We sell electronic door locks for homes under our own brand and have them assembled under contract.
We need a small geared DC motor, with a bevel pinion on its output, to throw the bolt.

1. Volume is 200,000 a year. The price aim is US$2.50 each, ex works.
2. At 4.5 V DC it gives 62 rpm unloaded, 0.024 N m running and 0.1 N m stalled, in both directions.
3. Our controller reverses the polarity, senses the bolt and cuts the supply. It can give 0.6 A briefly. Continuous draw is at most 0.9 W.
4. Every throw ends with the drive run into a hard stop. It must last 70,000 throws.
5. The pinion drives our bevel wheel at right angles: module 1, 32 teeth, 20 degree pressure angle, cut for a 12-tooth pinion with a profile shift of +0.25. The pinion's axis lies 9.4 mm from the middle of the screw pattern, along its length. The wheel's axis crosses it 29.1 mm above the seating face.
6. It is held by four M3 screws on 40.6 x 8.5 mm. The body drops through an opening of 34.6 x 16.6 mm centred on them, relieved for the lead at the end away from the pinion. Ribs keep the space above the opening 16.6 mm wide as well.
7. Measured from the seating face, there is room for 16 mm below, 11 mm of housing above and 20 mm over the pinion. Overall length is at most 52 mm.
8. Mass is at most 20 g.
9. The lead has two wires, at least 95 mm free, ending in a two-way JST PH plug with 2.0 mm pitch. A 10 N tug must not reach the soldered joints.
10. It works indoors, from dry heated air in winter to damp summer air.

**Design reasoning**

## What a stalled bolt asks for

Stall is the normal end of every throw, so 0.1 N m is the design load. The 12-tooth pinion has a mean pitch radius of 5.2 mm, so its teeth push with 100 / 5.2 = 19 N. With the separating force, the side load on the shaft is 20.4 N. About 2.5 N of thrust points into the case.

A rotor stopped dead adds its own energy. I allow twice the stall stress for that.

A 12 x 10 x 12 mm brushed motor turns at 11,600 rpm on 4.5 V and stalls at 0.8 mN m and 0.35 A. Reaching 62 rpm takes about 186:1. At 0.67 efficiency, 0.8 x 186 x 0.67 gives 0.1 N m.

## Getting 186:1 into a 16.6 mm slot

| Option | Sized at the limits | Result |
|---|---|---|
| Lying motor, worm and spur stage | At about 0.35 efficiency a motor with the same torque per ampere needs 0.35 x 0.67 / 0.35 = 0.67 A | Over the 0.6 A supply |
| Upright motor, three spur stages | 5.7:1 each; with 8-tooth pinions at module 0.3 the wheels are 14.3 mm | Only 14.2 mm between 1.2 mm walls, with no clearance at all |
| Upright motor, four stages, last one 10:27 | Centres of 7.4 mm leave 1.9 mm beside the third wheel | The output's shoulder has a radius of 2.3 mm |
| Upright motor, four stages, last one 11:30 | Centres of 8.2 mm leave 2.7 mm; widest wheel 12.6 mm | Chosen |

The stages are 8:36, 9:35 and 9:35 at module 0.3, then 11:30 at module 0.4. The first three share 6.6 mm centres, so two pins carry all three compound gears. The motor hangs below the seating face and the gears lie above it. The first and third gears share the middle pin. The second gear sits over the motor.

## Teeth that meet a hard stop

Forces at stall grow from 0.7 N at the motor to about 18 N at the output. With the whole load on one tooth's tip, I estimate these root stresses, still to be tested:

- First gear: 26 MPa at most.
- Second gear: 118 MPa.
- Third gear: 141 MPa.
- Output wheel: 91 MPa.

Doubled, the third gear sees 282 MPa. Nylon can't carry that, but unhardened sintered steel yields only at 400 MPa. The output wheel's 182 MPa stays under cast zinc's yield of 230 MPa. Neither limit covers fatigue over 70,000 stops (zinc's is about 57 MPa in the long run). That has to be worked out, and may call for hardened steel and a wider output wheel. Only the first gear is nylon so far.

The price aim settles how the steel gears are made. Moulding from metal powder gives two toothings, a bore and a hollow in one piece. Bar stock would need turning, two hobbing operations and a joint.

Nylon swells in damp air, so the first wheel's teeth are set in by 0.05 mm. The spur pinions have long teeth, which help to keep them in mesh as the centres open.

## One deck for all the centres

The motor seat, both pin seats and the lower output bearing are in one moulded deck, so the centres at that end come from one piece. The deck's rim is clamped between the halves, and eight crush ribs centre it in both.

The second gear needs a pin directly above the motor pinion. A hood on the deck bridges that pinion and carries the pin, and the second gear is a bell that fits over the hood.

The pins are stock 1 mm hardened needle rollers, pressed about 2 mm into the deck and steadied by the cover. The last mesh bends the middle pin by 17.7 x 4.0 x 2.3 / 6.3 = 26 N mm, or about 265 MPa. Even doubled, that is below the fatigue strength of hardened bearing steel, about 700 MPa.

## An output shaft loaded beyond its bearing

The pinion's load acts 6.2 mm above the middle of the upper bearing. The bearings are 9.2 mm apart, so the upper one takes 20.4 x 15.4 / 9.2 = 34 N, and up to 10 N more from the last mesh. A brass bush with 4 mm bore and 1.7 mm of bearing length sees 44 / (4 x 1.7) = 6.5 MPa. The lower end runs directly in the deck.

Wheel and shaft are one zinc casting. At the foot of the splines the root is 3.3 mm across, and 97 N mm gives 27 MPa in bending. Torsion and impact raise that to about 74 MPa before the notch, so it joins the fatigue sum.

Thrust lands on a boss of the deck. A pillar in the lower case stands 0.1 mm below it and backs it when the pinion is pressed on. Six splines carry the torque, and an M2 screw keeps the pinion on.

## Housing

The mass limit rules out a zinc housing. Halves and deck come to about 6.5 g in glass-filled nylon. In zinc they would weigh about five times that, some 32 g.

The case is 34 x 16 mm, which leaves 0.3 mm a side in the opening. The ears are 2.5 mm thick and belong to the upper half, so the pinion's height above the seating face doesn't depend on the seam.

## Pieces

| Piece | Material | Process | What it asks of the shape |
|---|---|---|---|
| Lower case, upper case, gear deck | PA6-GF30 | Injection moulding | 0.5 degree draft, cored posts and ears |
| First gear | PA6 | Injection moulding | Three gates in dimples |
| Second and third gear | 42CrMo4 | Metal injection moulding, tumbled | Three gates set below the faces |
| Output gear | Zinc | Die casting, drilled and tapped | Draft on journal and splines |
| Bevel pinion | Acetal | Injection moulding, gate drilled out | Central hole |
| Motor pinion | Brass C360 | Turned, broached, hobbed | Straight teeth, open at both ends |
| Output bush | Brass C360 | Turned, knurled, reamed | Bore and seat in one chucking |

Bought parts: motor, two M1.6 motor screws, two pins, 100 nF capacitor, four 1.4 x 10 thread-forming screws, M2 screw, wires, plug housing and contacts.

## Lead

The wires run along the floor, rise behind the motor and leave through a notch under the ear. A tongue on the deck closes the notch, and its two teeth bite 0.2 mm into the insulation. The capacitor across the motor's tags damps brush noise.

## Assembly and service

1. Press the pinion onto the motor; solder on the capacitor and wires.
2. Lower the deck onto the motor and drive its two screws.
3. Slide the first gear in under the hood, then press in both pins.
4. Press this drive into the lower case.
5. Add the second gear, the output gear and the third gear, greasing each. The third goes last because its wheel overlaps the output wheel from above.
6. Fit the cover with its bush and drive four screws from above.
7. Press on the bevel pinion, drive its screw and latch the contacts into the plug.

In the lock, the whole unit is exchanged by four M3 screws and the plug, once the bevel wheel is out of its way.

## Check against the brief

| Need | Verdict |
|---|---|
| 200,000 a year, US$2.50 | Not costed, quotes needed before release; moulded gears, stock pins and the one-piece output serve it |
| 62 rpm unloaded | Nominally 11,600 / 186 = 62, in both directions; to be measured with the gears' drag |
| 0.024 N m running | Met by calculation: 62 x (1 - 0.024 / 0.1) = 47 rpm |
| 0.1 N m stalled | To be tested; the calculation reaches it with no margin, so a stronger motor within 0.6 A may be needed |
| 0.6 A, 0.9 W continuous | Met: 0.35 A stalled; 0.12 A x 4.5 V = 0.54 W running |
| 70,000 throws into a stop | Fatigue to be worked out, life to be tested |
| Bevel wheel | Met: module 1, 20 degrees, shift +0.25, 12 teeth, axis at 9.4 mm, crossing at 29.1 mm |
| Screws, opening and slot | Met: 3.2 mm holes on 40.6 x 8.5; body 34 x 16 mm; ears 16 mm wide |
| Room | Met: 14 of 16 mm below, 10 of 11 mm of housing above, 17.7 of 20 mm over the pinion, 46.5 of 52 mm long |
| 20 g | Met by estimate, about 17.5 g; to be weighed |
| Lead | Length met, about 107 mm for 95 mm; two-way JST PH plug fitted; 10 N tug to be tested |
| Dry to damp air | Open: the first gear must change, then be tested |

Weak spots that stay open:

- A stall draws 1.6 W, so the controller must cut it promptly. There is no clutch or fuse. The buyer has yet to give the time limit, also for a jammed bolt.
- On impact the first gear's root may see 52 MPa, but damp nylon yields at about 45 MPa. It must become sintered steel before release.
- In dry air, with every tolerance at its worst, I estimate the first mesh's contact ratio at 0.94, so it may run roughly. A steel gear needs no 0.05 mm set-in; the ratio has to be reworked with it.
- There is no brake. Only friction holds the bolt; a shorted motor merely slows it. I must ask the buyer whether the lock itself secures it.

design.py (build123d, millimetres) builds the pieces and their assembly, and ends with product, the parts list, where each made piece names the folder of its shop programs. Its other words: bodies: what moves as one, the first standing still; joins: how the copies of a body hold; joints: a tree, each at 0 in the pose drawn; couples: gears, screws, belts and cables; cables: drawn only; order: each copy with the way it comes from, and how far; show: about six seconds of the product at work; part_of: the larger machine; yearly: how many are made in a year; spec: the ratings, loads, sizes and flows of such a product; drives: what moves each axis; tolerances: datums, sizes and fits that matter, by piece. Part 1 of 2:

FILE: design.py
"""Gearmotor, 4.5 V, 62 rpm: four spur stages in an eared case, with a bevel pinion on the output."""
from math import acos, atan2, cos, pi, radians, sin, sqrt, tan

from build123d import *


# ---- Case. Heights named ..._Z are measured from its underside.
CASE_L, CASE_W, CASE_H = 34, 16, 23.5
CORNER_R, EDGE_R = 1, 0.2
SEAM_Z = 14
SEAM_GAP = 0.1  # the halves close on the deck's rim, which lies behind this hairline
LIP, REBATE = 0.8, 1.3  # wall beside the deck's rim, and the depth of the rim's seat in each half
WALL, FLOOR = 1.2, 1
DRAFT = 0.5  # degrees
SHUT_OFF = 5  # degrees, where one mould half shuts on the other
LEAD_IN = 0.3
EAR_SPAN, EAR_T = 46.5, 2.5
MOUNT_X, MOUNT_Y, MOUNT_D = 40.6, 8.5, 3.2  # four clearance holes for M3 screws
EAR_POCKET_L, EAR_POCKET_W = 4, 3.2  # cored out between the holes, underneath
NECK_D, NECK_H, MOAT_D, MOAT_DEPTH = 8, 0.5, 10.2, 0.5  # the neck stands in a shallow round recess
MOAT_PAD = 0.15  # thickens the top under that recess
PANEL_X, PANEL_L, PANEL_W, PANEL_DEPTH = 2.8, 4.4, 11.2, 0.2
DIMPLE_Z, DIMPLE_D, DIMPLE_DEPTH = 21.2, 1, 0.1  # in the middle of the near wall
SCREWS_X, SCREWS_Y = 30.6, 12.6
WELL_D, WELL_DEPTH = 2.2, 3  # the case screws' heads sit in these
POST_R = 1.6  # corner posts
POST_CORE_D, POST_CORE_DEPTH = 1.6, 7.5  # cored from the underside
RIB = 0.9
ROOM_L, ROOM_W = CASE_L - 2 * WALL, CASE_W - 2 * WALL
SEAT_L, SEAT_W = CASE_L - 2 * LIP, CASE_W - 2 * LIP
CEILING_Z, LOWER_TOP_Z = CASE_H - WALL, SEAM_Z - SEAM_GAP

# ---- Screws
CASE_SCREW_D, CASE_SCREW_L, CASE_HEAD_D, CASE_HEAD_H = 1.4, 10, 2, 0.5  # thread-forming, JCIS 10-70 type 1 head
CASE_CLEAR_D, CASE_PILOT_D, CASE_PILOT_DEPTH = 1.55, 1.1, 5
PINION_HEAD_D, PINION_HEAD_H = 4.6, 0.5
PINION_SCREW_D, PINION_PITCH, PINION_SCREW_L = 2, 0.4, 4  # M2
TAP_DRILL_D, TAP_DRILL_DEPTH, DRILL_POINT, TAP_DEPTH = 1.6, 6, 118, 4.8
MOTOR_SCREW_D, MOTOR_PITCH, MOTOR_SCREW_L, MOTOR_HEAD_D, MOTOR_HEAD_H = 1.6, 0.35, 2.5, 2.8, 0.5  # M1.6
MOTOR_SCREWS_Y, MOTOR_THREAD_DEPTH, MOTOR_CLEAR_D = 9, 2.3, 1.9

# ---- Gear train: module, pinion teeth, wheel teeth. 186:1 in all.
# At stall the four meshes carry 0.7, 2.4, 8.5 and 18 N. With all of it on a tooth's tip, the roots of pinion and wheel bear 11 and 14, 26 and 45, 118 and 141, 81 and 91 MPa.
# The rotor running into a hard stop about doubles that, so all that lies behind the first gear is metal: sintered steel (yield 400 MPa) and cast zinc (yield 230 MPa).
# Contact ratios are 1.24, 1.42, 1.37 and 1.5, and 1 (in room air), 1.2, 1.03 and 1.06 when all play and all tolerances open the centres.
STAGE_1 = 0.3, 8, 36
STAGE_2 = 0.3, 9, 35
STAGE_3 = 0.3, 9, 35
STAGE_4 = 0.4, 11, 30
# Tooth forms, in modules: the pinion's shift, its addendum, and the wheel's addendum. The teeth are long, so they stay in mesh as the centres open.
FORM_1 = 0.2, 1.25, 0.8
FORM_2 = 0.5, 1.45, 0.8
FORM_3 = 0.3, 1.35, 0.9
FORM_4 = 0.15, 1.3, 0.75
PRESSURE_ANGLE = 20
TIP_CLEARANCE, ROOT_ROUND = 0.3, 0.45  # in modules
BACKLASH = 0.07  # comes off the wheels
SWELL_ROOM = 0.05  # the nylon first wheel's teeth are set in by this much, as it swells in damp air
FACE_1, FACE_2, FACE_3, FACE_4 = 0.8, 1.1, 1, 2  # widths of the wheels
END_FLOAT = 0.2
FIRST_GAP, GEAR_GAP = 0.6, 0.5  # between wheels that overlap: end float, tilt and the heights' tolerances
RIM_GAP = 0.35  # between a wheel's tips and the case
OUTPUT_X = -9.4
OUTPUT_ANGLE = 12
MIDDLE_X = OUTPUT_X + STAGE_4[0] * (STAGE_4[1] + STAGE_4[2]) / 2
MOTOR_X = MIDDLE_X + STAGE_1[0] * (STAGE_1[1] + STAGE_1[2]) / 2

# ---- Gear pins: needle rollers, up to 0.002 thinner and 0.18 shorter than their size. They are pressed into the deck to a gauged height, and the cover steadies their tops.
PIN_D, MIDDLE_PIN_L, UPPER_PIN_L = 1, 9.8, 5.8  # DIN 5402
PIN_TOP_Z, PIN_END_GAP = 22.75, 0.1
PRESS_SEAT_D, GRIP_RIBS, GRIP_W, GRIP = 1.1, 3, 0.15, 0.02  # the pin crushes three ribs in its seat, which keeps the boss's hoop stress near 40 MPa
COVER_SEAT_D, PIN_LEAD_IN = 1.01, 0.25
GEAR_BORE = 1.04
PIN_BOSS_D, COVER_BOSS_D, COLLAR_D = 2.6, 2, 1.9

# ---- Motor: an N10 can with two flats, screwed to the deck by its front face. Its rear end hangs free.
MOTOR_D, MOTOR_FLATS, MOTOR_L, MOTOR_CAP_L = 12, 10, 12, 2
MOTOR_BOSS_D, MOTOR_BOSS_H, MOTOR_REAR_D = 4, 0.7, 5
MOTOR_SHAFT_D, MOTOR_SHAFT_L = 1, 2.2
TAG_Y, TAG_W, TAG_T, TAG_L = 4.3, 1.4, 0.3, 0.8  # bent over to this length
FLOOR_RECESS_L, FLOOR_RECESS_W, FLOOR_RECESS_DEPTH = 7, 12, 0.2
MOTOR_PLAY, MOTOR_SEAT_D = 0.15, 4
MOTOR_PINION_L, MOTOR_PINION_BORE = 1.3, 0.985  # 0.015 tight on the shaft

# ---- Deck
DECK_Z, DECK_T = SEAM_Z, 0.8  # its underside is the motor's seat
DECK_PLAY = 0.1
CRUSH_X, CRUSH_Y, CRUSH_W, CRUSH = 19, 5, 0.5, 0.03  # eight ribs, each this tight in both halves
PILLAR_D, PILLAR_BORE, PILLAR_GAP = 5, 3.4, 0.1  # backs the deck when the pinion is pushed on
POCKET_DEPTH, THRUST_PAD = 4, 0.3
HOOD_FOOT_R, HOOD_TOP_R, HOOD_ROOM_R, HOOD_ROOM_Z, HOOD_FRONT = 2.85, 2.55, 1.85, 16.55, 0.9
SKIRT_Z, RIM_TOP_Z = LOWER_TOP_Z - REBATE, SEAM_Z + REBATE
DECK_TOP_Z = DECK_Z + DECK_T
MOTOR_REAR_Z = DECK_Z - MOTOR_L

# ---- Levels of the gears
FIRST_Z = DECK_TOP_Z + THRUST_PAD
SECOND_Z = FIRST_Z + FACE_1 + FIRST_GAP
THIRD_Z = SECOND_Z + FACE_2 + GEAR_GAP
THIRD_WHEEL_Z = THIRD_Z + FACE_4 + GEAR_GAP
GEARS_TOP_Z = THIRD_WHEEL_Z + FACE_3
GATES, GATE_R, BELL_GATE_R = 3, 2.6, 3.8  # each compound gear fills from a ring of pin gates
GATE_DIMPLE_D, GATE_DIMPLE_DEPTH = 1.3, 0.2  # they break off below the wheel's face
BELL_MOUTH_R, BELL_FOOT_R, BELL_TAPER, BELL_WEB, BELL_HUB_Z = 2.95, 3.5, 0.1, 0.6, 18.9  # second gear
WEB_R, WEB_DEPTH = 4.2, 0.4  # the third gear's top is sunk for its gates and the cover's boss
THIRD_HUB_Z = GEARS_TOP_Z - WEB_DEPTH

# ---- Output shaft and bush
SHAFT_D, SHAFT_PLAY = 4, 0.06  # in the reamed bush
SHOULDER_D, LOWER_HUB_D, STUB_D, STUB_PLAY = 4.6, 3.8, 3, 0.1
OUTPUT_WEB, OUTPUT_RIM_R = 1.2, 4.3
SPLINES, SPLINE_W, SPLINE_Z, SPLINE_TOP_Z = 6, 1, 24.5, 29.6
SPLINE_PRESS, SPLINE_ROOT_PLAY, PILOT_BORE = 0.05, 0.1, 3.3  # the bevel pinion is tight on flanks and crests
BUSH_D, BUSH_FLANGE_D, BUSH_FLANGE_T, BUSH_PRESS, BUSH_CHAMFER = 5.6, 6.5, 0.4, 0.06, 0.15
BUSH_Z = CEILING_Z - MOAT_PAD
BUSH_L = CASE_H + NECK_H - BUSH_Z
SHOULDER_Z = BUSH_Z - END_FLOAT

# ---- Bevel pinion: straight teeth, 20 degrees, for a 32-tooth wheel at right angles
BEVEL_MODULE, BEVEL_TEETH = 1, 12
MATE_TEETH = 32  # the lock's wheel
BEVEL_SHIFT, BEVEL_DEDENDUM, BEVEL_BACKLASH, BEVEL_FACE, BEVEL_D = 0.25, 1.15, 0.1, 4.6, 14.2
BEVEL_HUB_D, BEVEL_HUB_Z, BEVEL_PITCH_Z, BEVEL_TOP_Z = 6.8, 24.3, 27.1, 30.9
PITCH_CONE = atan2(BEVEL_TEETH, MATE_TEETH)

# ---- Lead
WIRE_D = 0.9
NOTCH_W, NOTCH_Z = 2 * WIRE_D, SKIRT_Z - WIRE_D  # both wires lie snug in it, under the deck's tongue
BITE, BITE_PITCH, BITE_W = 0.2, 0.6, 0.5  # two teeth of the tongue pinch their insulation
CAPACITOR_LIFT, GLUE_LINE = 1.2, 0.1
CAPACITOR_SIZE, CAPACITOR_PITCH, CAPACITOR_LEAD_D, CAPACITOR_R = (2.2, 3.6, 3), 2.5, 0.4, 0.6
CAPACITOR_X = -(MOTOR_FLATS + CAPACITOR_SIZE[0]) / 2 - GLUE_LINE
PLUG_PITCH, PLUG_L, PLUG_T, PLUG_W = 2, 6.85, 4.5, 5.8  # JST PHR-2
PLUG_BODY_T, PLUG_BODY_W, PLUG_FLANGE = 3.7, 4.7, 0.8
PLUG_X, PLUG_Y, PLUG_LEAN = 50.8, -12.6, 15
LANCE_TIP, LANCE_L, LANCE_WINDOW, LANCE_SLIT, PLUG_BAR_L = 3.95, 1.8, 0.7, 0.2, 1.8
CAVITY_T, CAVITY_W, CAVITY_L, PLUG_PIN, PLUG_KEY = 2, 1.5, 6.2, 0.5, (4.8, 0.8, 1)
CONTACT_L, CONTACT_BOX_L, CRIMP_L, BARB_L, BARB_H = 5.7, 2.9, 2, 0.6, 0.3

# ---- Tolerances that are closer than usual
CORE_PIN_BAND, SEAT_BAND, BROACH_BAND = 0.06, 0.08, 0.005
SEAT_POSITION, HEIGHT_BAND = 0.11, 0.045
PIN_OVER, PIN_ABOUT = [0, CORE_PIN_BAND], [-CORE_PIN_BAND / 2, CORE_PIN_BAND / 2]
SEAT_OVER, SEAT_ABOUT = [0, SEAT_BAND], [-SEAT_BAND / 2, SEAT_BAND / 2]

ON_BASE = Align.CENTER, Align.CENTER, Align.MIN
FROM_END = Align.MIN, Align.CENTER, Align.CENTER


def polar(radius, angle):
    return radius * cos(angle), radius * sin(angle)


def lean(height, angle=DRAFT):
    """How far a drafted wall moves over its height."""
    return height * tan(radians(angle))


def turned(*corners):
    """The solid of revolution about z of an outline of (radius, z) corners."""
    with BuildPart(mode=Mode.PRIVATE) as solid:
        with BuildSketch(Plane.XZ):
            with BuildLine():
                Polyline(*corners, close=True)
            make_face()
        revolve(axis=Axis.Z)
    return solid.part


def core_pin(diameter, mouth, end, lead_in=0.0, draft=DRAFT):
    """A moulded hole along z from its mouth to its end, with draft and a chamfered mouth."""
    radius, way = diameter / 2, 1 if end > mouth else -1
    rim = [(radius + lead_in, mouth), (radius, mouth + way * lead_in)] if lead_in else [(radius, mouth)]
    return turned((0, mouth), *rim, (radius - lean(abs(end - mouth), draft), end), (0, end))


def involute(angle):
    return tan(angle) - angle


def half_tooth(radius, module, teeth, shift, backlash):
    """Half the angle that an involute tooth takes up at this radius."""
    pressure = radians(PRESSURE_ANGLE)
    base = module * teeth / 2 * cos(pressure)
    return (pi / 2 + 2 * shift * tan(pressure) - backlash) / teeth + involute(pressure) - involute(acos(min(base / radius, 1)))


def toothed(flank, root, teeth):
    """A gear's outline with a tooth on +x, from one flank's (radius, half angle) points and the root radius."""
    pitch = 2 * pi / teeth
    (foot, foot_angle), (tip, tip_angle) = flank[0], flank[-1]
    with BuildSketch(mode=Mode.PRIVATE) as outline:
        with BuildLine():
            for at in (k * pitch for k in range(teeth)):
                Spline(*[polar(r, at - a) for r, a in flank])
                ThreePointArc(polar(tip, at - tip_angle), polar(tip, at), polar(tip, at + tip_angle))
                Spline(*[polar(r, at + a) for r, a in reversed(flank)])
                ThreePointArc(polar(foot, at + foot_angle), polar(root, at + pitch / 2), polar(foot, at + pitch - foot_angle))
        make_face()
    return outline.sketch


def undercut(radius, module, teeth, shift, depth):
    """Half the angle that a tooth keeps at this radius when a rack's corner, depth below the pitch circle, has rolled past it."""
    pitch_r = module * teeth / 2
    along = sqrt(radius ** 2 - (pitch_r - depth) ** 2)
    corner = module * pi / 4 + (module * shift + depth) * tan(radians(PRESSURE_ANGLE))
    return (corner + along) / pitch_r - atan2(along, pitch_r - depth)


def tip_radius(module, teeth, addendum):
    return module * (teeth / 2 + addendum)


def spur(module, teeth, shift, addendum, mate_addendum, backlash):
    """Involute teeth with round roots, relieved below the base circle for the mate's tips."""
    base = module * teeth / 2 * cos(radians(PRESSURE_ANGLE))
    tip, root = tip_radius(module, teeth, addendum), module * (teeth / 2 - mate_addendum - TIP_CLEARANCE)
    foot = root + ROOT_ROUND * module
    flank = [(r, half_tooth(r, module, teeth, shift, backlash / module)) for r in (foot + (tip - foot) * k / 7 for k in range(8))]
    relieved = [(r, min(a, undercut(r, module, teeth, shift, module * mate_addendum)) if r < base else a) for r, a in flank]
    return toothed(relieved, root, teeth)


def pinion_outline(stage, form):
    return spur(stage[0], stage[1], form[0], form[1], form[2], 0)


def wheel_outline(stage, form, set_in=0.0):
    inward = set_in / stage[0]
    return spur(stage[0], stage[2], -form[0] - inward, form[2] - inward, form[1] + inward, BACKLASH)


def wheel_radius(stage, form):
    return tip_radius(stage[0], stage[2], form[2])


def flatted(diameter, flats):
    """A circle with two flats that face +x and -x."""
    with BuildSketch(mode=Mode.PRIVATE) as outline:
        Circle(diameter / 2)
        Rectangle(flats, 2 * diameter, mode=Mode.INTERSECT)
    return outline.sketch


def case_room(depth):
    """The hollow of a case half, from its open face along +z, with the rebate that takes the deck's rim."""
    with BuildPart(mode=Mode.PRIVATE) as room:
        with BuildSketch():
            Rectangle(ROOM_L, ROOM_W)
        extrude(amount=depth, taper=DRAFT)
        fillet(room.faces().sort_by(Axis.Z)[-1].edges(), LEAD_IN)
        with BuildSketch():
            Rectangle(SEAT_L, SEAT_W)
        extrude(amount=REBATE)
        with BuildSketch():
            Rectangle(SEAT_L + 2 * LEAD_IN, SEAT_W + 2 * LEAD_IN)
        extrude(amount=LEAD_IN, taper=45)
        with GridLocations(SCREWS_X, SCREWS_Y, 2, 2):
            add(turned((0, 0), (POST_R, 0), (POST_R + lean(depth), depth), (0, depth)), mode=Mode.SUBTRACT)
    return room.part


def notch_profile(bottom, top, play=0.0):
    """The wire notch in the lower case's end wall, as (y, z) corners between two heights above the underside."""
    low, high = (NOTCH_W / 2 - play + lean(z - NOTCH_Z, SHUT_OFF) for z in (bottom, top))
    return (-low, bottom), (low, bottom), (high, top), (-high, top)


def make_upper_case():
    """Origin in the middle of the seam."""
    height, ceiling = CASE_H - SEAM_Z, CEILING_Z - SEAM_Z
    seat_end, pad, neck_top = PIN_TOP_Z + PIN_END_GAP - SEAM_Z, BUSH_Z - SEAM_Z, height + NECK_H
    with BuildPart() as case:
        # Ears
        with BuildSketch():
            RectangleRounded(EAR_SPAN, CASE_W, CORNER_R)
        extrude(amount=EAR_T, taper=DRAFT)
        fillet(case.faces().sort_by(Axis.Z)[-1].edges(), EDGE_R)
        with GridLocations(MOUNT_X, MOUNT_Y, 2, 2):
            add(core_pin(MOUNT_D + 2 * lean(EAR_T), EAR_T, 0, EDGE_R), mode=Mode.SUBTRACT)
        with BuildSketch():
            with GridLocations(MOUNT_X, 0, 2, 1):
                RectangleRounded(EAR_POCKET_L, EAR_POCKET_W, CORNER_R / 2)
        extrude(amount=EAR_T - WALL, taper=SHUT_OFF, mode=Mode.SUBTRACT)
        # Body
        with BuildSketch():
            RectangleRounded(CASE_L, CASE_W, CORNER_R)
        extrude(amount=height, taper=DRAFT)
        fillet(case.faces().sort_by(Axis.Z)[-1].edges(), EDGE_R)
        with Locations(Plane((0, lean(DIMPLE_Z - SEAM_Z) - CASE_W / 2, DIMPLE_Z - SEAM_Z), z_dir=(0, 1, 0))):
            add(core_pin(DIMPLE_D + 2 * DIMPLE_DEPTH, -DIMPLE_DEPTH, DIMPLE_DEPTH, draft=45), mode=Mode.SUBTRACT)
        # Neck and marking panel
        with Locations((OUTPUT_X, 0)):
            add(core_pin(MOAT_D, height, height - MOAT_DEPTH, draft=SHUT_OFF), mode=Mode.SUBTRACT)
            add(core_pin(NECK_D + 2 * lean(MOAT_DEPTH + NECK_H, 2), height - MOAT_DEPTH, neck_top, draft=2))
        fillet(case.faces().sort_by(Axis.Z)[-1].edges(), EDGE_R / 2)
        with BuildSketch(Plane.XY.offset(height)):
            with Locations((PANEL_X, 0)):
                Rectangle(PANEL_L, PANEL_W)
        extrude(amount=-PANEL_DEPTH, mode=Mode.SUBTRACT)
        # Gear room, its end wall relieved for the output wheel
        add(case_room(ceiling), mode=Mode.SUBTRACT)
        with Locations((OUTPUT_X, 0)):
            add(core_pin(2 * (wheel_radius(STAGE_4, FORM_4) + RIM_GAP), REBATE, THIRD_WHEEL_Z + GEAR_GAP - SEAM_Z), mode=Mode.SUBTRACT)
        # Pin bosses: the upper one stands clear of the third wheel, and the middle one reaches into that wheel's web
        with Locations((MOTOR_X, 0)):
            add(cover_boss(GEARS_TOP_Z))
        with Locations((MIDDLE_X, 0)):
            add(core_pin(2 * wheel_radius(STAGE_3, FORM_3) + RIM_GAP, GEARS_TOP_Z - SEAM_Z, pad), mode=Mode.SUBTRACT)
            add(cover_boss(THIRD_HUB_Z))
        for x, gear_top in ((MOTOR_X, GEARS_TOP_Z), (MIDDLE_X, THIRD_HUB_Z)):
            with Locations((x, 0)):
                add(core_pin(COVER_SEAT_D, gear_top + END_FLOAT - SEAM_Z, seat_end, PIN_LEAD_IN, draft=0), mode=Mode.SUBTRACT)
        # Bush seat
        with Locations((OUTPUT_X, 0)):
            add(turned((0, pad), (MOAT_D / 2 + LEAD_IN, pad), (MOAT_D / 2 + RIB, ceiling), (0, ceiling)))
            add(core_pin(BUSH_FLANGE_D + 0.25, pad, pad + BUSH_FLANGE_T, draft=SHUT_OFF), mode=Mode.SUBTRACT)
            add(core_pin(BUSH_D - BUSH_PRESS, pad + BUSH_FLANGE_T, neck_top, EDGE_R, draft=0), mode=Mode.SUBTRACT)
        # Screw wells
        with GridLocations(SCREWS_X, SCREWS_Y, 2, 2):
            add(core_pin(WELL_D + 2 * lean(WELL_DEPTH), height, height - WELL_DEPTH), mode=Mode.SUBTRACT)
            add(core_pin(CASE_CLEAR_D + 2 * lean(height - WELL_DEPTH), 0, height - WELL_DEPTH), mode=Mode.SUBTRACT)
    return case.part


def cover_boss(gear_top):
    """A cone under the upper case's ceiling that ends the end float above a gear's hub."""
    end, ceiling = gear_top + END_FLOAT - SEAM_Z, CEILING_Z - SEAM_Z
    return turned((0, end), (COVER_BOSS_D / 2, end), (COVER_BOSS_D / 2 + ceiling - end, ceiling), (0, ceiling))


def make_lower_case():
    """Origin in the middle of the underside."""
    pillar = SKIRT_Z - PILLAR_GAP
    with BuildPart() as case:
        with BuildSketch(Plane.XY.offset(LOWER_TOP_Z).rotated((180, 0, 0))):
            RectangleRounded(CASE_L, CASE_W, CORNER_R)
        extrude(amount=LOWER_TOP_Z, taper=DRAFT)
        fillet(case.faces().sort_by(Axis.Z)[0].edges(), EDGE_R)
        with Locations(Location((0, 0, LOWER_TOP_Z), (180, 0, 0))):
            add(case_room(LOWER_TOP_Z - FLOOR), mode=Mode.SUBTRACT)
        # Recess under the motor's rear boss and tags
        with BuildSketch(Plane.XY.offset(FLOOR).rotated((180, 0, 0))):
            with Locations((MOTOR_X, 0)):
                RectangleRounded(FLOOR_RECESS_L, FLOOR_RECESS_W, CORNER_R)
        extrude(amount=FLOOR_RECESS_DEPTH, taper=45, mode=Mode.SUBTRACT)
        # Pillar under the output's bearing
        with Locations((OUTPUT_X, 0)):
            add(turned((PILLAR_BORE / 2 - lean(pillar - FLOOR), FLOOR), (PILLAR_D / 2 + lean(pillar - FLOOR), FLOOR), (PILLAR_D / 2, pillar), (PILLAR_BORE / 2, pillar)))
        # Wire notch
        with BuildSketch(Plane.YZ.offset(CASE_L / 2)):
            Polygon(*notch_profile(NOTCH_Z, LOWER_TOP_Z), align=None)
        extrude(amount=-2 * WALL, mode=Mode.SUBTRACT)
        # Pilot holes, and the posts cored from below
        with GridLocations(SCREWS_X, SCREWS_Y, 2, 2):
            add(core_pin(CASE_PILOT_D + lean(CASE_PILOT_DEPTH), LOWER_TOP_Z, LOWER_TOP_Z - CASE_PILOT_DEPTH, EDGE_R), mode=Mode.SUBTRACT)
            add(core_pin(POST_CORE_D, 0, POST_CORE_DEPTH), mode=Mode.SUBTRACT)
    return case.part


def hood_room():
    """The motor boss's seat in the deck and the room for the motor pinion above it."""
    seat_r = MOTOR_SEAT_D / 2
    return turned((0, 0), (seat_r + EDGE_R, 0), (seat_r, EDGE_R), (seat_r, DECK_T), (HOOD_ROOM_R, HOOD_ROOM_Z - DECK_Z), (0, HOOD_ROOM_Z - DECK_Z))


def crush_rib():
    """One rib of the deck's rim, standing out along +x from the origin, with a lead-in at each end."""
    bottom, top, proud = SKIRT_Z - DECK_Z, RIM_TOP_Z - DECK_Z, DECK_PLAY + CRUSH
    with BuildPart(mode=Mode.PRIVATE) as rib:
        with BuildSketch(Plane.XZ):
            Polygon((0, bottom), (proud, bottom + LEAD_IN), (proud, top - LEAD_IN), (0, top), align=None)
        extrude(amount=CRUSH_W / 2, both=True)
    return rib.part


def press_seat(mouth, end):
    """A gear pin's blind seat in the deck: three crush ribs grip the pin, and its mouth is chamfered."""
    with BuildPart(mode=Mode.PRIVATE) as seat:
        add(core_pin(PRESS_SEAT_D, mouth, end, draft=0))
        with BuildSketch(Plane.XY.offset(end)):
            with PolarLocations(PIN_D / 2 - GRIP, GRIP_RIBS, start_angle=180):
                Rectangle(GRIP_W, GRIP_W, align=(Align.MIN, Align.CENTER))
        extrude(amount=mouth - end, mode=Mode.SUBTRACT)
        add(core_pin(PRESS_SEAT_D + LEAD_IN, mouth, mouth - LEAD_IN, draft=45))
    return seat.part


def make_gear_deck():
    """Origin in the middle of the plate's underside. Its rim straddles the seam: it locates both case halves, and the case screws clamp it between them."""
    skirt, rim_top, pad = SKIRT_Z - DECK_Z, RIM_TOP_Z - DECK_Z, FIRST_Z - DECK_Z
    lid, hub = HOOD_ROOM_Z - DECK_Z, BELL_HUB_Z - DECK_Z
    middle_seat, upper_seat = (PIN_TOP_Z - length - PIN_END_GAP - DECK_Z for length in (MIDDLE_PIN_L, UPPER_PIN_L))
    length, width, guide = SEAT_L - 2 * DECK_PLAY, SEAT_W - 2 * DECK_PLAY, MOTOR_FLATS / 2 + MOTOR_PLAY
    with BuildPart() as deck:
        # Rim and plate
        with BuildSketch(Plane.XY.offset(skirt)):
            Rectangle(length, width)
            with GridLocations(SCREWS_X, SCREWS_Y, 2, 2):
                Circle(POST_R + 2 * DECK_PLAY, mode=Mode.SUBTRACT)
        extrude(amount=rim_top - skirt)
        with BuildSketch(mode=Mode.PRIVATE) as inside:
            Rectangle(length - 2 * RIB, width - 2 * RIB)
            with GridLocations(SCREWS_X, SCREWS_Y, 2, 2):
                Circle(POST_R + 2 * DECK_PLAY + RIB, mode=Mode.SUBTRACT)
        extrude(inside.sketch, amount=skirt, mode=Mode.SUBTRACT)
        extrude(Pos(0, 0, DECK_T) * inside.sketch, amount=rim_top - DECK_T, mode=Mode.SUBTRACT)
        with PolarLocations(length / 2, 2):
            with GridLocations(0, CRUSH_Y, 1, 2):
                add(crush_rib())
        with PolarLocations(width / 2, 2, start_angle=90):
            with GridLocations(0, CRUSH_X, 1, 2):
                add(crush_rib())
        # Two walls that turn the motor's flats to its screw holes
        with BuildSketch(Plane.XZ, mode=Mode.PRIVATE) as pocket:
            with BuildLine():
                Polyline((guide, 0), (guide + lean(POCKET_DEPTH), LEAD_IN - POCKET_DEPTH), (guide + LEAD_IN, -POCKET_DEPTH),
                         (guide + RIB, -POCKET_DEPTH), (guide + RIB + lean(POCKET_DEPTH, 1), 0), close=True)
            make_face()
            mirror(about=Plane.YZ)
        walls = extrude(pocket.sketch, amount=width / 2, both=True, mode=Mode.PRIVATE)
        with BuildPart(mode=Mode.PRIVATE) as between_skirts:
            with BuildSketch(Plane.XY.rotated((180, 0, 0))):
                Rectangle(length, width - RIB - LEAD_IN)
            extrude(amount=POCKET_DEPTH, taper=1)
        with Locations((MOTOR_X, 0)):
            add(walls & between_skirts.part)
            with GridLocations(0, MOTOR_SCREWS_Y, 1, 2):
                add(core_pin(MOTOR_CLEAR_D, DECK_T, 0, draft=0), mode=Mode.SUBTRACT)
        # Ribs that lead the output's load to the rim
        with BuildSketch(Plane.XY.offset(skirt)):
            with Locations((RIB / 2 - length / 2, 0)):
                Rectangle(length / 2 + MOTOR_X - guide - RIB, RIB, align=(Align.MIN, Align.CENTER))
            with Locations((OUTPUT_X, 0)):
                Rectangle(RIB, width - RIB)
        extrude(amount=-skirt)
        # Lower output bearing and middle pin seat, each with a thrust pad
        with Locations((OUTPUT_X, 0)):
            add(turned((0, skirt), (STUB_D / 2 + RIB, skirt), (STUB_D / 2 + WALL, 0), (LOWER_HUB_D / 2 + LEAD_IN, DECK_T), (LOWER_HUB_D / 2 + EDGE_R, pad), (0, pad)))
            add(core_pin(STUB_D, pad, skirt, LEAD_IN / 2, draft=0), mode=Mode.SUBTRACT)
        with Locations((MIDDLE_X, 0)):
            add(turned((0, middle_seat - RIB), (PIN_BOSS_D / 2 - lean(pad - middle_seat + RIB, 1), middle_seat - RIB), (PIN_BOSS_D / 2, 0), (PIN_BOSS_D / 2, pad), (0, pad)))
            add(press_seat(pad, middle_seat), mode=Mode.SUBTRACT)
        # Hood over the motor pinion, open toward the first gear; it carries the upper pin
        with BuildPart(mode=Mode.PRIVATE) as hood:
            add(turned((0, DECK_T), (HOOD_FOOT_R, DECK_T), (HOOD_TOP_R, lid + WALL), (0, lid + WALL)))
            split(bisect_by=Plane((-HOOD_FRONT, 0, DECK_T), z_dir=(1, 0, -lean(1, SHUT_OFF))))
            add(turned((0, lid), (PIN_BOSS_D / 2 + lean(hub - lid, 1), lid), (PIN_BOSS_D / 2, hub), (0, hub)))
        with Locations((MOTOR_X, 0)):
            add(hood.part)
            add(hood_room(), mode=Mode.SUBTRACT)
            add(press_seat(hub, upper_seat), mode=Mode.SUBTRACT)
        # Tongue that closes the notch, and its teeth that grip the wires
        with BuildSketch(Plane.YZ.offset(length / 2)):
            Polygon(*[(y, z - DECK_Z) for y, z in notch_profile(SKIRT_Z, LOWER_TOP_Z, DECK_PLAY)], align=None)
        extrude(amount=LIP)
        with BuildSketch(Plane.XZ):
            with Locations(((CASE_L - WALL) / 2 - DECK_PLAY / 2, skirt)):
                with GridLocations(BITE_PITCH, 0, 2, 1):
                    Trapezoid(BITE_W, BITE, 50, rotation=180, align=(Align.CENTER, Align.MIN))
        extrude(amount=NOTCH_W / 2 - DECK_PLAY, both=True)
    return deck.part


def gear_bore(bottom, top):
    """A compound gear's running bore, chamfered at both ends."""
    r, edge = GEAR_BORE / 2, 0.08
    return turned((0, bottom), (r + edge, bottom), (r, bottom + edge), (r, top - edge), (r + edge, top), (0, top))


def gate_dimple():
    return core_pin(GATE_DIMPLE_D, 0, GATE_DIMPLE_DEPTH, draft=45)


def make_first_gear():
    """Wheel of stage 1 below, pinion of stage 2 above, and a plain collar on which the third gear stands."""
    top = THIRD_Z - FIRST_Z
    with BuildPart() as gear:
        extrude(wheel_outline(STAGE_1, FORM_1, SWELL_ROOM), amount=FACE_1)
        extrude(pinion_outline(STAGE_2, FORM_2), amount=top - GEAR_GAP + END_FLOAT)
        Cylinder(COLLAR_D / 2, top, align=ON_BASE)
        add(gear_bore(0, top), mode=Mode.SUBTRACT)
        with PolarLocations(GATE_R, GATES):
            add(gate_dimple(), mode=Mode.SUBTRACT)
    return gear.part


def bell_room():
    """The hollow under the second gear, which covers the deck's hood."""
    hub, roof = BELL_HUB_Z - SECOND_Z, THIRD_Z + FACE_4 - BELL_WEB - SECOND_Z
    roof_r = BELL_MOUTH_R - BELL_TAPER
    return turned((0, 0), (BELL_MOUTH_R, 0), (roof_r, roof - LEAD_IN), (roof_r - LEAD_IN, roof), (PIN_BOSS_D / 2, roof), (PIN_BOSS_D / 2 - EDGE_R, hub), (0, hub))


def make_second_gear():
    """Wheel of stage 2 on the rim of a bell, pinion of stage 3 on its crown."""
    crown, top = THIRD_Z + FACE_4 - SECOND_Z, GEARS_TOP_Z - SECOND_Z
    with BuildPart() as gear:
        Cone(BELL_FOOT_R, BELL_FOOT_R - BELL_TAPER, crown, align=ON_BASE)
        fillet(gear.faces().sort_by(Axis.Z)[-1].edges(), 2 * LEAD_IN)
        extrude(wheel_outline(STAGE_2, FORM_2), amount=FACE_2)
        extrude(pinion_outline(STAGE_3, FORM_3), amount=top)
        add(bell_room(), mode=Mode.SUBTRACT)
        add(gear_bore(BELL_HUB_Z - SECOND_Z, top), mode=Mode.SUBTRACT)
        with PolarLocations(BELL_GATE_R, GATES):
            add(gate_dimple(), mode=Mode.SUBTRACT)
    return gear.part


def sunk_top():
    """What is cored out of the third gear's top face."""
    return core_pin(2 * WEB_R, GEARS_TOP_Z - THIRD_Z, THIRD_HUB_Z - THIRD_Z, draft=30)


def make_third_gear():
    """Pinion of stage 4 below, wheel of stage 3 above."""
    wheel = THIRD_WHEEL_Z - THIRD_Z
    with BuildPart() as gear:
        extrude(pinion_outline(STAGE_4, FORM_4), amount=wheel)
        with BuildSketch(Plane.XY.offset(wheel)):
            add(wheel_outline(STAGE_3, FORM_3))
        extrude(amount=FACE_3)
        add(sunk_top(), mode=Mode.SUBTRACT)
        add(gear_bore(0, THIRD_HUB_Z - THIRD_Z), mode=Mode.SUBTRACT)
    return gear.part


def web_recess(face, way):
    """The ring that is cored out of one face of the output wheel; way points into the wheel."""
    floor, hub_r = face + way * (FACE_4 - OUTPUT_WEB) / 2, SHOULDER_D / 2 + EDGE_R
    return turned((hub_r, face), (OUTPUT_RIM_R, face), (OUTPUT_RIM_R - EDGE_R, floor), (hub_r + EDGE_R, floor))


def shaft_radius(z):
    """The output shaft's radius at a height above the underside; it has draft from its shoulder up."""
    return (SHAFT_D - SHAFT_PLAY) / 2 - lean(z - SHOULDER_Z)


def spline(bottom, tight=0.0, root_play=0.0):
    """The shaft's straight-sided spline from a height up to its end, drafted all over; the bevel pinion's socket is cut with the same form. Origin on the underside's level."""
    length = SPLINE_TOP_Z - bottom
    with BuildPart(mode=Mode.PRIVATE) as form:
        with BuildSketch(Plane.XY.offset(bottom), mode=Mode.PRIVATE) as rib:
            Rectangle(2 * SHAFT_D, SPLINE_W - tight + 2 * lean(length))
        with PolarLocations(0, SPLINES // 2, angular_range=180):
            add(extrude(rib.sketch, amount=length, taper=DRAFT, mode=Mode.PRIVATE))
        add(core_pin(2 * shaft_radius(bottom) - tight, bottom, SPLINE_TOP_Z), mode=Mode.INTERSECT)
        add(core_pin(PILOT_BORE - SHAFT_PLAY + root_play + 2 * lean(length), bottom, SPLINE_TOP_Z))
    return form.part


def output_casting():
    """Wheel of stage 4 in one piece with the output shaft; origin on the wheel's lower face."""
    thrust, foot, shoulder, run_out, step, top = (z - THIRD_Z for z in (FIRST_Z, SKIRT_Z, SHOULDER_Z, SPLINE_Z, SPLINE_TOP_Z, BEVEL_TOP_Z))
    stub_r, pilot_r, end_r = (STUB_D - STUB_PLAY) / 2, (PILOT_BORE - SHAFT_PLAY) / 2, shaft_radius(SPLINE_TOP_Z)
    foot_r = stub_r - lean(thrust - foot)
    with BuildPart(mode=Mode.PRIVATE) as gear:
        add(Pos(0, 0, -THIRD_Z) * spline(SPLINE_Z))
        add(turned((end_r - EDGE_R / 2, step), (end_r + EDGE_R / 2, step - 2 * LEAD_IN), (SHAFT_D, step)), mode=Mode.SUBTRACT)  # lead-in of the splines
        add(turned((0, foot), (foot_r - LEAD_IN, foot), (foot_r, foot + LEAD_IN), (stub_r, thrust), (LOWER_HUB_D / 2, thrust), (LOWER_HUB_D / 2 + lean(-thrust, 1), 0),
                   (SHOULDER_D / 2 + lean(shoulder, 1), 0), (SHOULDER_D / 2, shoulder), (shaft_radius(SHOULDER_Z), shoulder), (shaft_radius(SPLINE_Z), run_out), (0, run_out)))
        extrude(wheel_outline(STAGE_4, FORM_4), amount=FACE_4)
        add(web_recess(0, 1), mode=Mode.SUBTRACT)
        add(web_recess(FACE_4, -1), mode=Mode.SUBTRACT)
        # A pilot passes through the bevel pinion's web, so that the screw's head seats on metal
        add(turned((0, step), (pilot_r, step), (pilot_r - lean(top - step), top - LEAD_IN), (pilot_r - EDGE_R / 2, top), (0, top)))
    return gear.part


def make_output_gear():
    """The casting, drilled and tapped for the pinion's screw."""
    top, thread_r, drill_r = BEVEL_TOP_Z - THIRD_Z, PINION_SCREW_D / 2, TAP_DRILL_D / 2
    thread_end, tip = top - TAP_DEPTH, top - TAP_DRILL_DEPTH
    with BuildPart() as gear:
        add(output_casting())
        add(turned((0, top), (thread_r, top), (thread_r, thread_end), (drill_r, thread_end), (drill_r, tip + lean(drill_r, 90 - DRILL_POINT / 2)), (0, tip)), mode=Mode.SUBTRACT)
    return gear.part


def bevel_point(height, inward=0.0):
    """(radius, z) of a point of the bevel's teeth: height above the pitch cone at the heel, moved inward along the face toward the apex."""
    pitch_r, pitch_z = BEVEL_MODULE * BEVEL_TEETH / 2, BEVEL_PITCH_Z - BEVEL_HUB_Z
    apex, shrink = pitch_z + pitch_r / tan(PITCH_CONE), 1 - inward * sin(PITCH_CONE) / pitch_r
    return (pitch_r + height * cos(PITCH_CONE)) * shrink, apex + (pitch_z + height * sin(PITCH_CONE) - apex) * shrink


def bevel_section(z):
    """The teeth cut level at z. Their form is that of the spur gear on the back cone."""
    apex = bevel_point(0, BEVEL_MODULE * BEVEL_TEETH / 2 / sin(PITCH_CONE))[1]
    spur_teeth = BEVEL_TEETH / cos(PITCH_CONE)
    spur_r, tip = BEVEL_MODULE * spur_teeth / 2, BEVEL_MODULE * (1 + BEVEL_SHIFT)
    foot = spur_r * (cos(radians(PRESSURE_ANGLE)) - 1)

    def level(height):
        r, at = bevel_point(height)
        return r * (apex - z) / (apex - at)

    heights = [foot + (tip - foot) * k / 5 for k in range(1, 6)]
    flank = [(level(h), half_tooth(spur_r + h, BEVEL_MODULE, spur_teeth, BEVEL_SHIFT, BEVEL_BACKLASH) / cos(PITCH_CONE)) for h in heights]
    flare = level(0.25 - BEVEL_DEDENDUM), flank[0][1] + 0.025  # keeps draft below the base circle
    return Pos(0, 0, z) * toothed([flare, *flank], level(-BEVEL_DEDENDUM), BEVEL_TEETH)


def make_bevel_pinion():
    """Origin on the hub's lower face."""
    top, seat, hub_r = BEVEL_TOP_Z - BEVEL_HUB_Z, SPLINE_TOP_Z - BEVEL_HUB_Z, BEVEL_HUB_D / 2
    back, dish = bevel_point(-BEVEL_DEDENDUM - LEAD_IN), bevel_point(-BEVEL_DEDENDUM, BEVEL_FACE)
    heel, toe = bevel_point(2 * BEVEL_MODULE), bevel_point(2 * BEVEL_MODULE, BEVEL_FACE)
    dish_r = dish[0] - (dish[1] - top) / tan(PITCH_CONE)
    mouth_r, mouth = shaft_radius(BEVEL_HUB_Z), SPLINE_Z + EDGE_R - BEVEL_HUB_Z
    with BuildPart() as pinion:
        loft([bevel_section(back[1]), bevel_section(toe[1])], ruled=True)
        add(turned((0, back[1]), back, heel, toe, (dish_r, top), (0, top)), mode=Mode.INTERSECT)
        add(core_pin(BEVEL_D + 2 * lean(heel[1], 2), 0, toe[1], draft=2), mode=Mode.INTERSECT)  # takes the sharp tips off the heel
        add(turned((0, 0), (hub_r - LEAD_IN, 0), (hub_r - lean(back[1], 1), LEAD_IN), (hub_r, back[1]), (0, back[1])))
        # Splined socket, its mouth clear of the splines' run-out, and the pilot's hole
        add(Pos(0, 0, -BEVEL_HUB_Z) * spline(BEVEL_HUB_Z, SPLINE_PRESS, SPLINE_ROOT_PLAY), mode=Mode.SUBTRACT)
        add(turned((0, 0), (mouth_r + LEAD_IN, 0), (mouth_r, mouth), (PILOT_BORE / 2, mouth + LEAD_IN), (0, mouth + LEAD_IN)), mode=Mode.SUBTRACT)
        add(core_pin(PILOT_BORE, top, seat, draft=0), mode=Mode.SUBTRACT)
    return pinion.part


def make_motor_pinion():
    """Pinion of stage 1, pressed onto the motor's shaft."""
    with BuildPart() as pinion:
        extrude(pinion_outline(STAGE_1, FORM_1), amount=MOTOR_PINION_L)
        add(core_pin(MOTOR_PINION_BORE, 0, MOTOR_PINION_L, 0.1, draft=0), mode=Mode.SUBTRACT)
    return pinion.part


def make_output_bush():
    """Origin on the flange's outer face."""
    inner, edge = SHAFT_D / 2, BUSH_CHAMFER
    with BuildPart() as bush:
        # The seat's straight knurl, whose crests cut into the neck, is drawn plain
        add(turned((inner + edge, 0), (BUSH_FLANGE_D / 2, 0), (BUSH_FLANGE_D / 2, BUSH_FLANGE_T), (BUSH_D / 2, BUSH_FLANGE_T), (BUSH_D / 2, BUSH_L - LEAD_IN),
                   (BUSH_D / 2 - edge, BUSH_L), (inner, BUSH_L), (inner, edge)))
    return bush.part


def make_motor():
    """Origin on the front face."""
    with BuildPart() as motor:
        extrude(flatted(MOTOR_D, MOTOR_FLATS), amount=MOTOR_CAP_L - MOTOR_L)
        fillet(motor.faces().sort_by(Axis.Z)[-1].edges(), 0.5)
        extrude(Pos(0, 0, -MOTOR_L) * flatted(MOTOR_D - 0.2, MOTOR_FLATS - 0.1), amount=MOTOR_CAP_L)
        Cylinder(MOTOR_BOSS_D / 2, MOTOR_BOSS_H, align=ON_BASE)
        with Locations((0, 0, -MOTOR_L - MOTOR_BOSS_H)):
            Cylinder(MOTOR_REAR_D / 2, MOTOR_BOSS_H, align=ON_BASE)
        with Locations((0, TAG_Y, -MOTOR_L - TAG_L), (0, -TAG_Y, -MOTOR_L - TAG_L)):
            Box(TAG_W, TAG_T, TAG_L, align=ON_BASE)
        add(core_pin(MOTOR_SHAFT_D + 0.04, MOTOR_BOSS_H, -MOTOR_L, draft=0), mode=Mode.SUBTRACT)
        with GridLocations(0, MOTOR_SCREWS_Y, 1, 2):
            add(core_pin(MOTOR_SCREW_D, 0, -MOTOR_THREAD_DEPTH, draft=0), mode=Mode.SUBTRACT)
    return motor.part


def make_motor_shaft():
    with BuildPart() as shaft:
        with Locations((0, 0, -MOTOR_L)):
            Cylinder(MOTOR_SHAFT_D / 2, MOTOR_L + MOTOR_SHAFT_L, align=ON_BASE)
        chamfer(shaft.edges().group_by(Axis.Z)[-1], 0.1)
    return shaft.part


def make_capacitor():
    """Origin between the motor's tags, on whose inner sides the leads are soldered. Its body is glued to the can's flat."""
    tag, foot = TAG_Y - TAG_T / 2 - CAPACITOR_LEAD_D / 2, CAPACITOR_PITCH / 2
    with BuildPart() as capacitor:
        with Locations((CAPACITOR_X, 0, CAPACITOR_LIFT)):
            Box(*CAPACITOR_SIZE, align=ON_BASE)
        fillet(capacitor.edges(), CAPACITOR_R)
        for side in (1, -1):
            with BuildLine() as lead:
                FilletPolyline((TAG_W / 2, side * tag, 0), (CAPACITOR_X, side * tag, 0), (CAPACITOR_X, side * foot, 0), (CAPACITOR_X, side * foot, 2 * CAPACITOR_LIFT), radius=CAPACITOR_R)
            with BuildSketch(Plane.YZ.offset(TAG_W / 2)):
                with Locations((side * tag, 0)):
                    Circle(CAPACITOR_LEAD_D / 2)
            sweep(path=lead.line)
    return capacitor.part


def gear_pin(length):
    with BuildPart() as pin:
        Cylinder(PIN_D / 2, length, align=ON_BASE)
        chamfer(pin.edges().filter_by(GeomType.CIRCLE), 0.1)
    return pin.part


def make_middle_pin():
    return gear_pin(MIDDLE_PIN_L)


def make_upper_pin():
    return gear_pin(UPPER_PIN_L)


def cross_screw(diameter, length, head_d, head_h):
    """Thin cross-recessed head; origin under the head."""
    r, arm = diameter / 2, 0.3 * head_d
    with BuildPart() as screw:
        add(turned((0, -length), (0.7 * r, -length), (r, -length + 0.6 * r), (r, 0), (head_d / 2, 0), (head_d / 2, head_h), (0, head_h)))
        fillet(screw.faces().sort_by(Axis.Z)[-1].edges(), head_h / 5)
        with BuildSketch(Plane.XZ, mode=Mode.PRIVATE) as wing:
            Polygon((-arm, head_h), (-arm / 5, head_h - arm), (arm / 5, head_h - arm), (arm, head_h), align=None)
        slot = extrude(wing.sketch, amount=diameter / 8, both=True, mode=Mode.PRIVATE)
        with PolarLocations(0, 2, angular_range=180):
            add(slot, mode=Mode.SUBTRACT)
        with Locations((0, 0, head_h - arm)):
            Cone(arm / 6, arm / 2, arm, align=ON_BASE, mode=Mode.SUBTRACT)
    return screw.part


def make_case_screw():
    return cross_screw(CASE_SCREW_D, CASE_SCREW_L, CASE_HEAD_D, CASE_HEAD_H)


def make_motor_screw():
    return cross_screw(MOTOR_SCREW_D, MOTOR_SCREW_L, MOTOR_HEAD_D, MOTOR_HEAD_H)


def make_pinion_screw():
    return cross_screw(PINION_SCREW_D, PINION_SCREW_L, PINION_HEAD_D, PINION_HEAD_H)


def make_plug_housing():
    """JST PHR-2, on its side. Origin in the middle of the wire end; it plugs in along +x."""
    lance_face, through = -PLUG_BODY_T / 2, PLUG_BODY_T - CAVITY_T
    with BuildPart() as plug:
        Box(PLUG_L, PLUG_BODY_T, PLUG_BODY_W, align=FROM_END)
        chamfer(plug.faces().sort_by(Axis.X)[-1].edges(), LEAD_IN)
        Box(PLUG_FLANGE, PLUG_T, PLUG_W, align=FROM_END)
        with Locations((LANCE_TIP + LANCE_WINDOW, lance_face, 0)):
            Box(PLUG_BAR_L, PLUG_T - PLUG_BODY_T, PLUG_BODY_W, align=FROM_END)  # bar ahead of the lances
        with Locations((PLUG_FLANGE, -lance_face, 0)):
            Box(*PLUG_KEY, align=FROM_END)  # polarising key
        with Locations((0, 0, PLUG_PITCH / 2), (0, 0, -PLUG_PITCH / 2)):
            Box(CAVITY_L, CAVITY_T, CAVITY_W, align=FROM_END, mode=Mode.SUBTRACT)
            Box(PLUG_L, PLUG_PIN + EDGE_R, PLUG_PIN + EDGE_R, align=FROM_END, mode=Mode.SUBTRACT)
            with Locations((LANCE_TIP, lance_face, 0)):
                Box(LANCE_WINDOW, through, CAVITY_W, align=FROM_END, mode=Mode.SUBTRACT)  # window at the lance's tip
            with Locations(*[(LANCE_TIP - LANCE_L, lance_face, side * (CAVITY_W - LANCE_SLIT) / 2) for side in (1, -1)]):
                Box(LANCE_L, through, LANCE_SLIT, align=FROM_END, mode=Mode.SUBTRACT)  # slits that free the lance
    return plug.part


def make_crimp_contact():
    """JST SPH-002T: crimp barrel, socket box and barb; origin at the wire end."""
    box_start, barb, wall = CONTACT_L - CONTACT_BOX_L, LANCE_TIP - (CAVITY_L - CONTACT_L) + 0.02, -CAVITY_T / 2
    with BuildPart() as contact:
        with BuildSketch(Plane.YZ):
            Circle(WIRE_D / 2 + EDGE_R)
        extrude(amount=box_start)
        with BuildSketch(Plane.YZ):
            Circle(WIRE_D / 2)
        extrude(amount=CRIMP_L, mode=Mode.SUBTRACT)
        with Locations((box_start, 0, 0)):
            Box(CONTACT_BOX_L, CAVITY_T - 0.04, CAVITY_W - 0.04, align=FROM_END)
        with Locations((box_start + LEAD_IN, 0, 0)):
            Box(CONTACT_BOX_L, PLUG_PIN, PLUG_PIN, align=FROM_END, mode=Mode.SUBTRACT)
        with BuildSketch():
            Polygon((barb, wall + 0.1), (barb, wall - BARB_H), (barb + BARB_L, wall), (barb + BARB_L, wall + 0.1), align=None)
        extrude(amount=BARB_H, both=True)
    return contact.part


def pinion_angle(wheel_angle, toward, stage):
    """How a pinion is turned so that it meshes with its wheel; toward: the direction from the wheel to it."""
    return (toward + 180 + (180 - (wheel_angle - toward) * stage[2]) / stage[1]) % 360


THIRD_ANGLE = pinion_angle(OUTPUT_ANGLE, 0, STAGE_4)
SECOND_ANGLE = pinion_angle(THIRD_ANGLE, 0, STAGE_3)
FIRST_ANGLE = pinion_angle(SECOND_ANGLE, 180, STAGE_2)
MOTOR_ANGLE = pinion_angle(FIRST_ANGLE, 0, STAGE_1)
TAG_Z = MOTOR_REAR_Z - WIRE_D / 2
PLUG_PLACE = Location((PLUG_X, PLUG_Y, (PLUG_W * cos(radians(PLUG_LEAN)) + PLUG_T * sin(radians(PLUG_LEAN))) / 2), (PLUG_LEAN, 0, 0))
CORNERS = [(x * SCREWS_X / 2, y * SCREWS_Y / 2) for x, y in ((-1, -1), (1, 1), (-1, 1), (1, -1))]

# The wires' lie outside the case, from the notch to the plug
RED_LIE = [(20.1, -2.1, 10.6), (20.6, -5.4, 8.1), (20.8, -8.4, 6.3), (22.4, -11.1, 5), (23.4, -14.3, 3.6), (21.7, -19, 2.6), (18.5, -23.4, 1.8), (14.4, -27.5, 1), (12.3, -30.7, 0.5),
           (10.6, -34.4, 0.5), (7.4, -37.1, 0.5), (4.4, -36.3, 0.5), (3.9, -33.3, 0.9), (6.7, -31, 1.3), (11.2, -29.9, 2.1), (16, -30.3, 2.4), (21.3, -30.2, 2.6),
           (29.1, -26.1, 3), (34.2, -24.1, 3.3), (38.4, -22.3, 3.6), (42.9, -18.1, 4.1), (47.5, -14.2, 4.3)]

BLACK_LIE = [(20.5, 0.2, 9.2), (20, -2.8, 5.1), (19.7, -6.8, 2.7), (20.4, -11.9, 1.4), (19.2, -17.8, 0.8), (16.5, -22.9, 0.5), (13.1, -27, 0.5), (10.3, -32.3, 1),
             (7.8, -37.4, 1.6), (4.6, -39.3, 1.2), (1.5, -37.5, 0.5), (1, -34.5, 0.7), (3, -32.5, 1.6), (6.3, -32.6, 2.5), (10.7, -33.3, 2.6), (16.6, -32.3, 1.8),
             (23.7, -28.9, 1.5), (31.7, -25.8, 1.5), (38.4, -23.1, 1.7), (43.4, -18.6, 2.1), (47.6, -13.8, 2.4)]


def wire(side, lie, finish):
    """From a motor tag along the floor, up behind the motor and through the notch, then along its lie into a crimp contact."""
    bend, ahead = 3.2 * WIRE_D, [1, 0, 0]
    wall, exit_y, exit_z = ROOM_L / 2 - RIB, side * WIRE_D / 2, NOTCH_Z + WIRE_D / 2
    rise = wall - bend
    inside = [((MOTOR_X + TAG_W / 2, side * TAG_Y, TAG_Z), ahead), ((rise - bend, side * TAG_Y, TAG_Z), ahead), ((rise, side * (TAG_Y - 0.8), TAG_Z + bend), [0, -side * 0.35, 1]),
              ((rise, exit_y + side * 0.9, exit_z - bend), [0, -side * 0.35, 1]), ((wall, exit_y, exit_z), ahead), ((CASE_L / 2, exit_y, exit_z), ahead)]
    plug = [(tuple((PLUG_PLACE * Pos(along, 0, -side * PLUG_PITCH / 2)).position), ahead) for along in (0, CAVITY_L - CONTACT_L + CRIMP_L)]
    chain = [inside[-1][0], *lie, plug[0][0]]
    outside = [(at, [b - a for a, b in zip(before, after)]) for before, at, after in zip(chain, chain[1:], chain[2:])]
    return {"d": WIRE_D, "finish": finish, "through": [["case", list(at), way] for at, way in inside + outside + plug]}


def spindle(name, body, x):
    return {"name": name, "type": "hinge", "on": "case", "moves": body, "at": [x, 0, THIRD_Z], "axis": [0, 0, 1]}


def screw_thread(diameter, pitch, length):
    """A negative pitch forms its own thread."""
    return [{"male": True, "d": diameter, "pitch": pitch, "from": [0, 0, 0], "to": [0, 0, -length]}]


def band(x, z, diameter, size, **more):
    """The tolerance of an upright bore or journal; size: how far under and over its diameter it may be."""
    return {"at": [round(x, 2), 0, round(z, 2)], "d": diameter, "size": size, **more}


def level(x, z):
    """The tolerance of a level face that sets an end float."""
    return {"at": [round(x, 2), 0, round(z, 2)], "place": HEIGHT_BAND}


def from_above(*copies, travel=15):
    return {"put": list(copies), "from": [0, 0, 1], "travel": travel}


if __name__ == "__main__":
    case_screw, motor_screw, contact = make_case_screw(), make_motor_screw(), make_crimp_contact()
    assembly = Compound(children=[
        Location((0, 0, 0)) * make_lower_case(),  # Lower case-1
        Location((0, 0, SEAM_Z)) * make_upper_case(),  # Upper case-1
        Location((0, 0, DECK_Z)) * make_gear_deck(),  # Gear deck-1
        Location((MOTOR_X, 0, DECK_Z)) * make_motor(),  # Motor-1
        Location((MOTOR_X, 0, DECK_Z)) * make_motor_shaft(),  # Motor shaft-1
        Location((MOTOR_X, 0, DECK_Z + MOTOR_SHAFT_L - MOTOR_PINION_L), (0, 0, MOTOR_ANGLE)) * make_motor_pinion(),  # Motor pinion-1
        Location((MOTOR_X, 0, TAG_Z)) * make_capacitor(),  # Capacitor-1
        *[Location((MOTOR_X, side * MOTOR_SCREWS_Y / 2, DECK_TOP_Z)) * motor_screw for side in (1, -1)],  # Motor screw
        Location((MIDDLE_X, 0, PIN_TOP_Z - MIDDLE_PIN_L)) * make_middle_pin(),  # Middle pin-1
        Location((MOTOR_X, 0, PIN_TOP_Z - UPPER_PIN_L)) * make_upper_pin(),  # Upper pin-1
        Location((MIDDLE_X, 0, FIRST_Z), (0, 0, FIRST_ANGLE)) * make_first_gear(),  # First gear-1
        Location((MOTOR_X, 0, SECOND_Z), (0, 0, SECOND_ANGLE)) * make_second_gear(),  # Second gear-1
        Location((MIDDLE_X, 0, THIRD_Z), (0, 0, THIRD_ANGLE)) * make_third_gear(),  # Third gear-1
        Location((OUTPUT_X, 0, THIRD_Z), (0, 0, OUTPUT_ANGLE)) * make_output_gear(),  # Output gear-1
        Location((OUTPUT_X, 0, BUSH_Z)) * make_output_bush(),  # Output bush-1
        Location((OUTPUT_X, 0, BEVEL_HUB_Z), (0, 0, OUTPUT_ANGLE)) * make_bevel_pinion(),  # Bevel pinion-1
        Location((OUTPUT_X, 0, BEVEL_TOP_Z), (0, 0, -OUTPUT_ANGLE)) * make_pinion_screw(),  # Pinion screw-1
        *[Location((x, y, CASE_H - WELL_DEPTH)) * case_screw for x, y in CORNERS],  # Case screw
        PLUG_PLACE * make_plug_housing(),  # Plug housing-1
        *[PLUG_PLACE * Location((CAVITY_L - CONTACT_L, 0, side * PLUG_PITCH / 2)) * contact for side in (1, -1)],  # Crimp contact
    ])

MOTOR = "brushed DC motor N10, 12 x 10 x 12, 4.5 V, 11600 rpm, stall 0.8 mN m at 0.35 A"
RATED_TORQUE, STALL_TORQUE = 0.024, 0.1
CASE_FINISH, DARK_FINISH = "#403c3d plastic", "#2b2828 plastic"

product = {
    "name": "Gearmotor, 4.5 V, 62 rpm, with bevel pinion",
    "yearly": 200000,
    "pieces": {
        "Lower case": {"folder": "lower_case", "material": "PA6-GF30", "finish": CASE_FINISH},
        "Upper case": {"folder": "upper_case", "material": "PA6-GF30", "finish": CASE_FINISH},
        "Gear deck": {"folder": "gear_deck", "material": "PA6-GF30", "finish": CASE_FINISH},
        "First gear": {"folder": "first_gear", "material": "PA6", "finish": "#e9e5d6 plastic"},
        "Second gear": {"folder": "second_gear", "material": "alloy steel 42CrMo4", "finish": "steel"},
        "Third gear": {"folder": "third_gear", "material": "alloy steel 42CrMo4", "finish": "steel"},
        "Output gear": {"folder": "output_gear", "material": "zinc", "finish": "zinc"},  # the alloy is Zamak 5
        "Bevel pinion": {"folder": "bevel_pinion", "material": "acetal (POM)", "finish": DARK_FINISH},
        "Motor pinion": {"folder": "motor_pinion", "material": "brass C360", "finish": "brass"},
        "Output bush": {"folder": "output_bush", "material": "brass C360", "finish": "brass"},
        "Motor": {"bought": MOTOR, "material": "steel", "finish": "zinc steel", "grams": 4.7,
                  "threads": [{"male": False, "d": MOTOR_SCREW_D, "pitch": MOTOR_PITCH, "from": [0, y, 0], "to": [0, y, -MOTOR_THREAD_DEPTH]} for y in (MOTOR_SCREWS_Y / 2, -MOTOR_SCREWS_Y / 2)]},
        "Motor shaft": {"bought": MOTOR, "material": "steel", "finish": "steel", "grams": 0.09},
        "Capacitor": {"bought": "ceramic capacitor 100 nF 50 V, radial leads", "material": "ceramic", "finish": "#d9a520 plastic", "grams": 0.1},
        "Middle pin": {"bought": f"hardened and ground needle roller {PIN_D} x {MIDDLE_PIN_L} G2, DIN 5402", "material": "bearing steel 100Cr6", "finish": "steel", "grams": 0.06},
        "Upper pin": {"bought": f"hardened and ground needle roller {PIN_D} x {UPPER_PIN_L} G2, DIN 5402", "material": "bearing steel 100Cr6", "finish": "steel", "grams": 0.035},
        "Motor screw": {"bought": "thin head screw M1.6 x 2.5, head 2.8, cross recess PH00, thread lock pre-applied", "material": "steel", "finish": "nickel", "grams": 0.06,
                        "threads": screw_thread(MOTOR_SCREW_D, MOTOR_PITCH, MOTOR_SCREW_L)},
        "Case screw": {"bought": "thread-forming screw for plastics 1.4 x 10, head 2.0, cross recess PH000", "material": "steel", "finish": "blackened steel", "grams": 0.11,
                       "threads": screw_thread(CASE_SCREW_D, -0.45, CASE_SCREW_L)},
        "Pinion screw": {"bought": "wafer head screw M2 x 4, head 4.6, cross recess PH0, thread lock pre-applied", "material": "steel", "finish": "nickel", "grams": 0.14,
                         "threads": screw_thread(PINION_SCREW_D, PINION_PITCH, PINION_SCREW_L)},
        "Plug housing": {"bought": "plug housing JST PHR-2, 2 ways, 2.0 pitch, 2 A", "material": "PA6", "finish": "white plastic", "grams": 0.08},
        "Crimp contact": {"bought": "crimp contact JST SPH-002T-P0.5S, 2 A", "material": "phosphor bronze", "finish": "tin", "grams": 0.04},
    },
    "bodies": {
        "case": ["Lower case-1"],
        "output": ["Output gear-1", "Bevel pinion-1", "Pinion screw-1"],
        "third gear": ["Third gear-1"],
        "second gear": ["Second gear-1"],
        "first gear": ["First gear-1"],
        "rotor": ["Motor shaft-1", "Motor pinion-1"],
    },
    # The wires are soldered to the motor's tags, pinched under the deck's tongue and crimped in the contacts, but are no pieces and have no joins here
    "joins": [
        ["Motor pinion-1", "Motor shaft-1", "press"],
        ["Output bush-1", "Upper case-1", "press"],  # knurled, up to its flange
        ["Middle pin-1", "Gear deck-1", "press"],  # on the crush ribs of its seat
        ["Upper pin-1", "Gear deck-1", "press"],
        ["Gear deck-1", "Lower case-1", "press"],  # on its crush ribs
        ["Gear deck-1", "Upper case-1", "press"],
        ["Bevel pinion-1", "Output gear-1", "press"],  # on the splines
        ["Capacitor-1", "Motor-1", "solder"],  # and a dab of glue between its body and the can
        ["Crimp contact-1", "Plug housing-1", "snap"],
        ["Crimp contact-2", "Plug housing-1", "snap"],
    ],
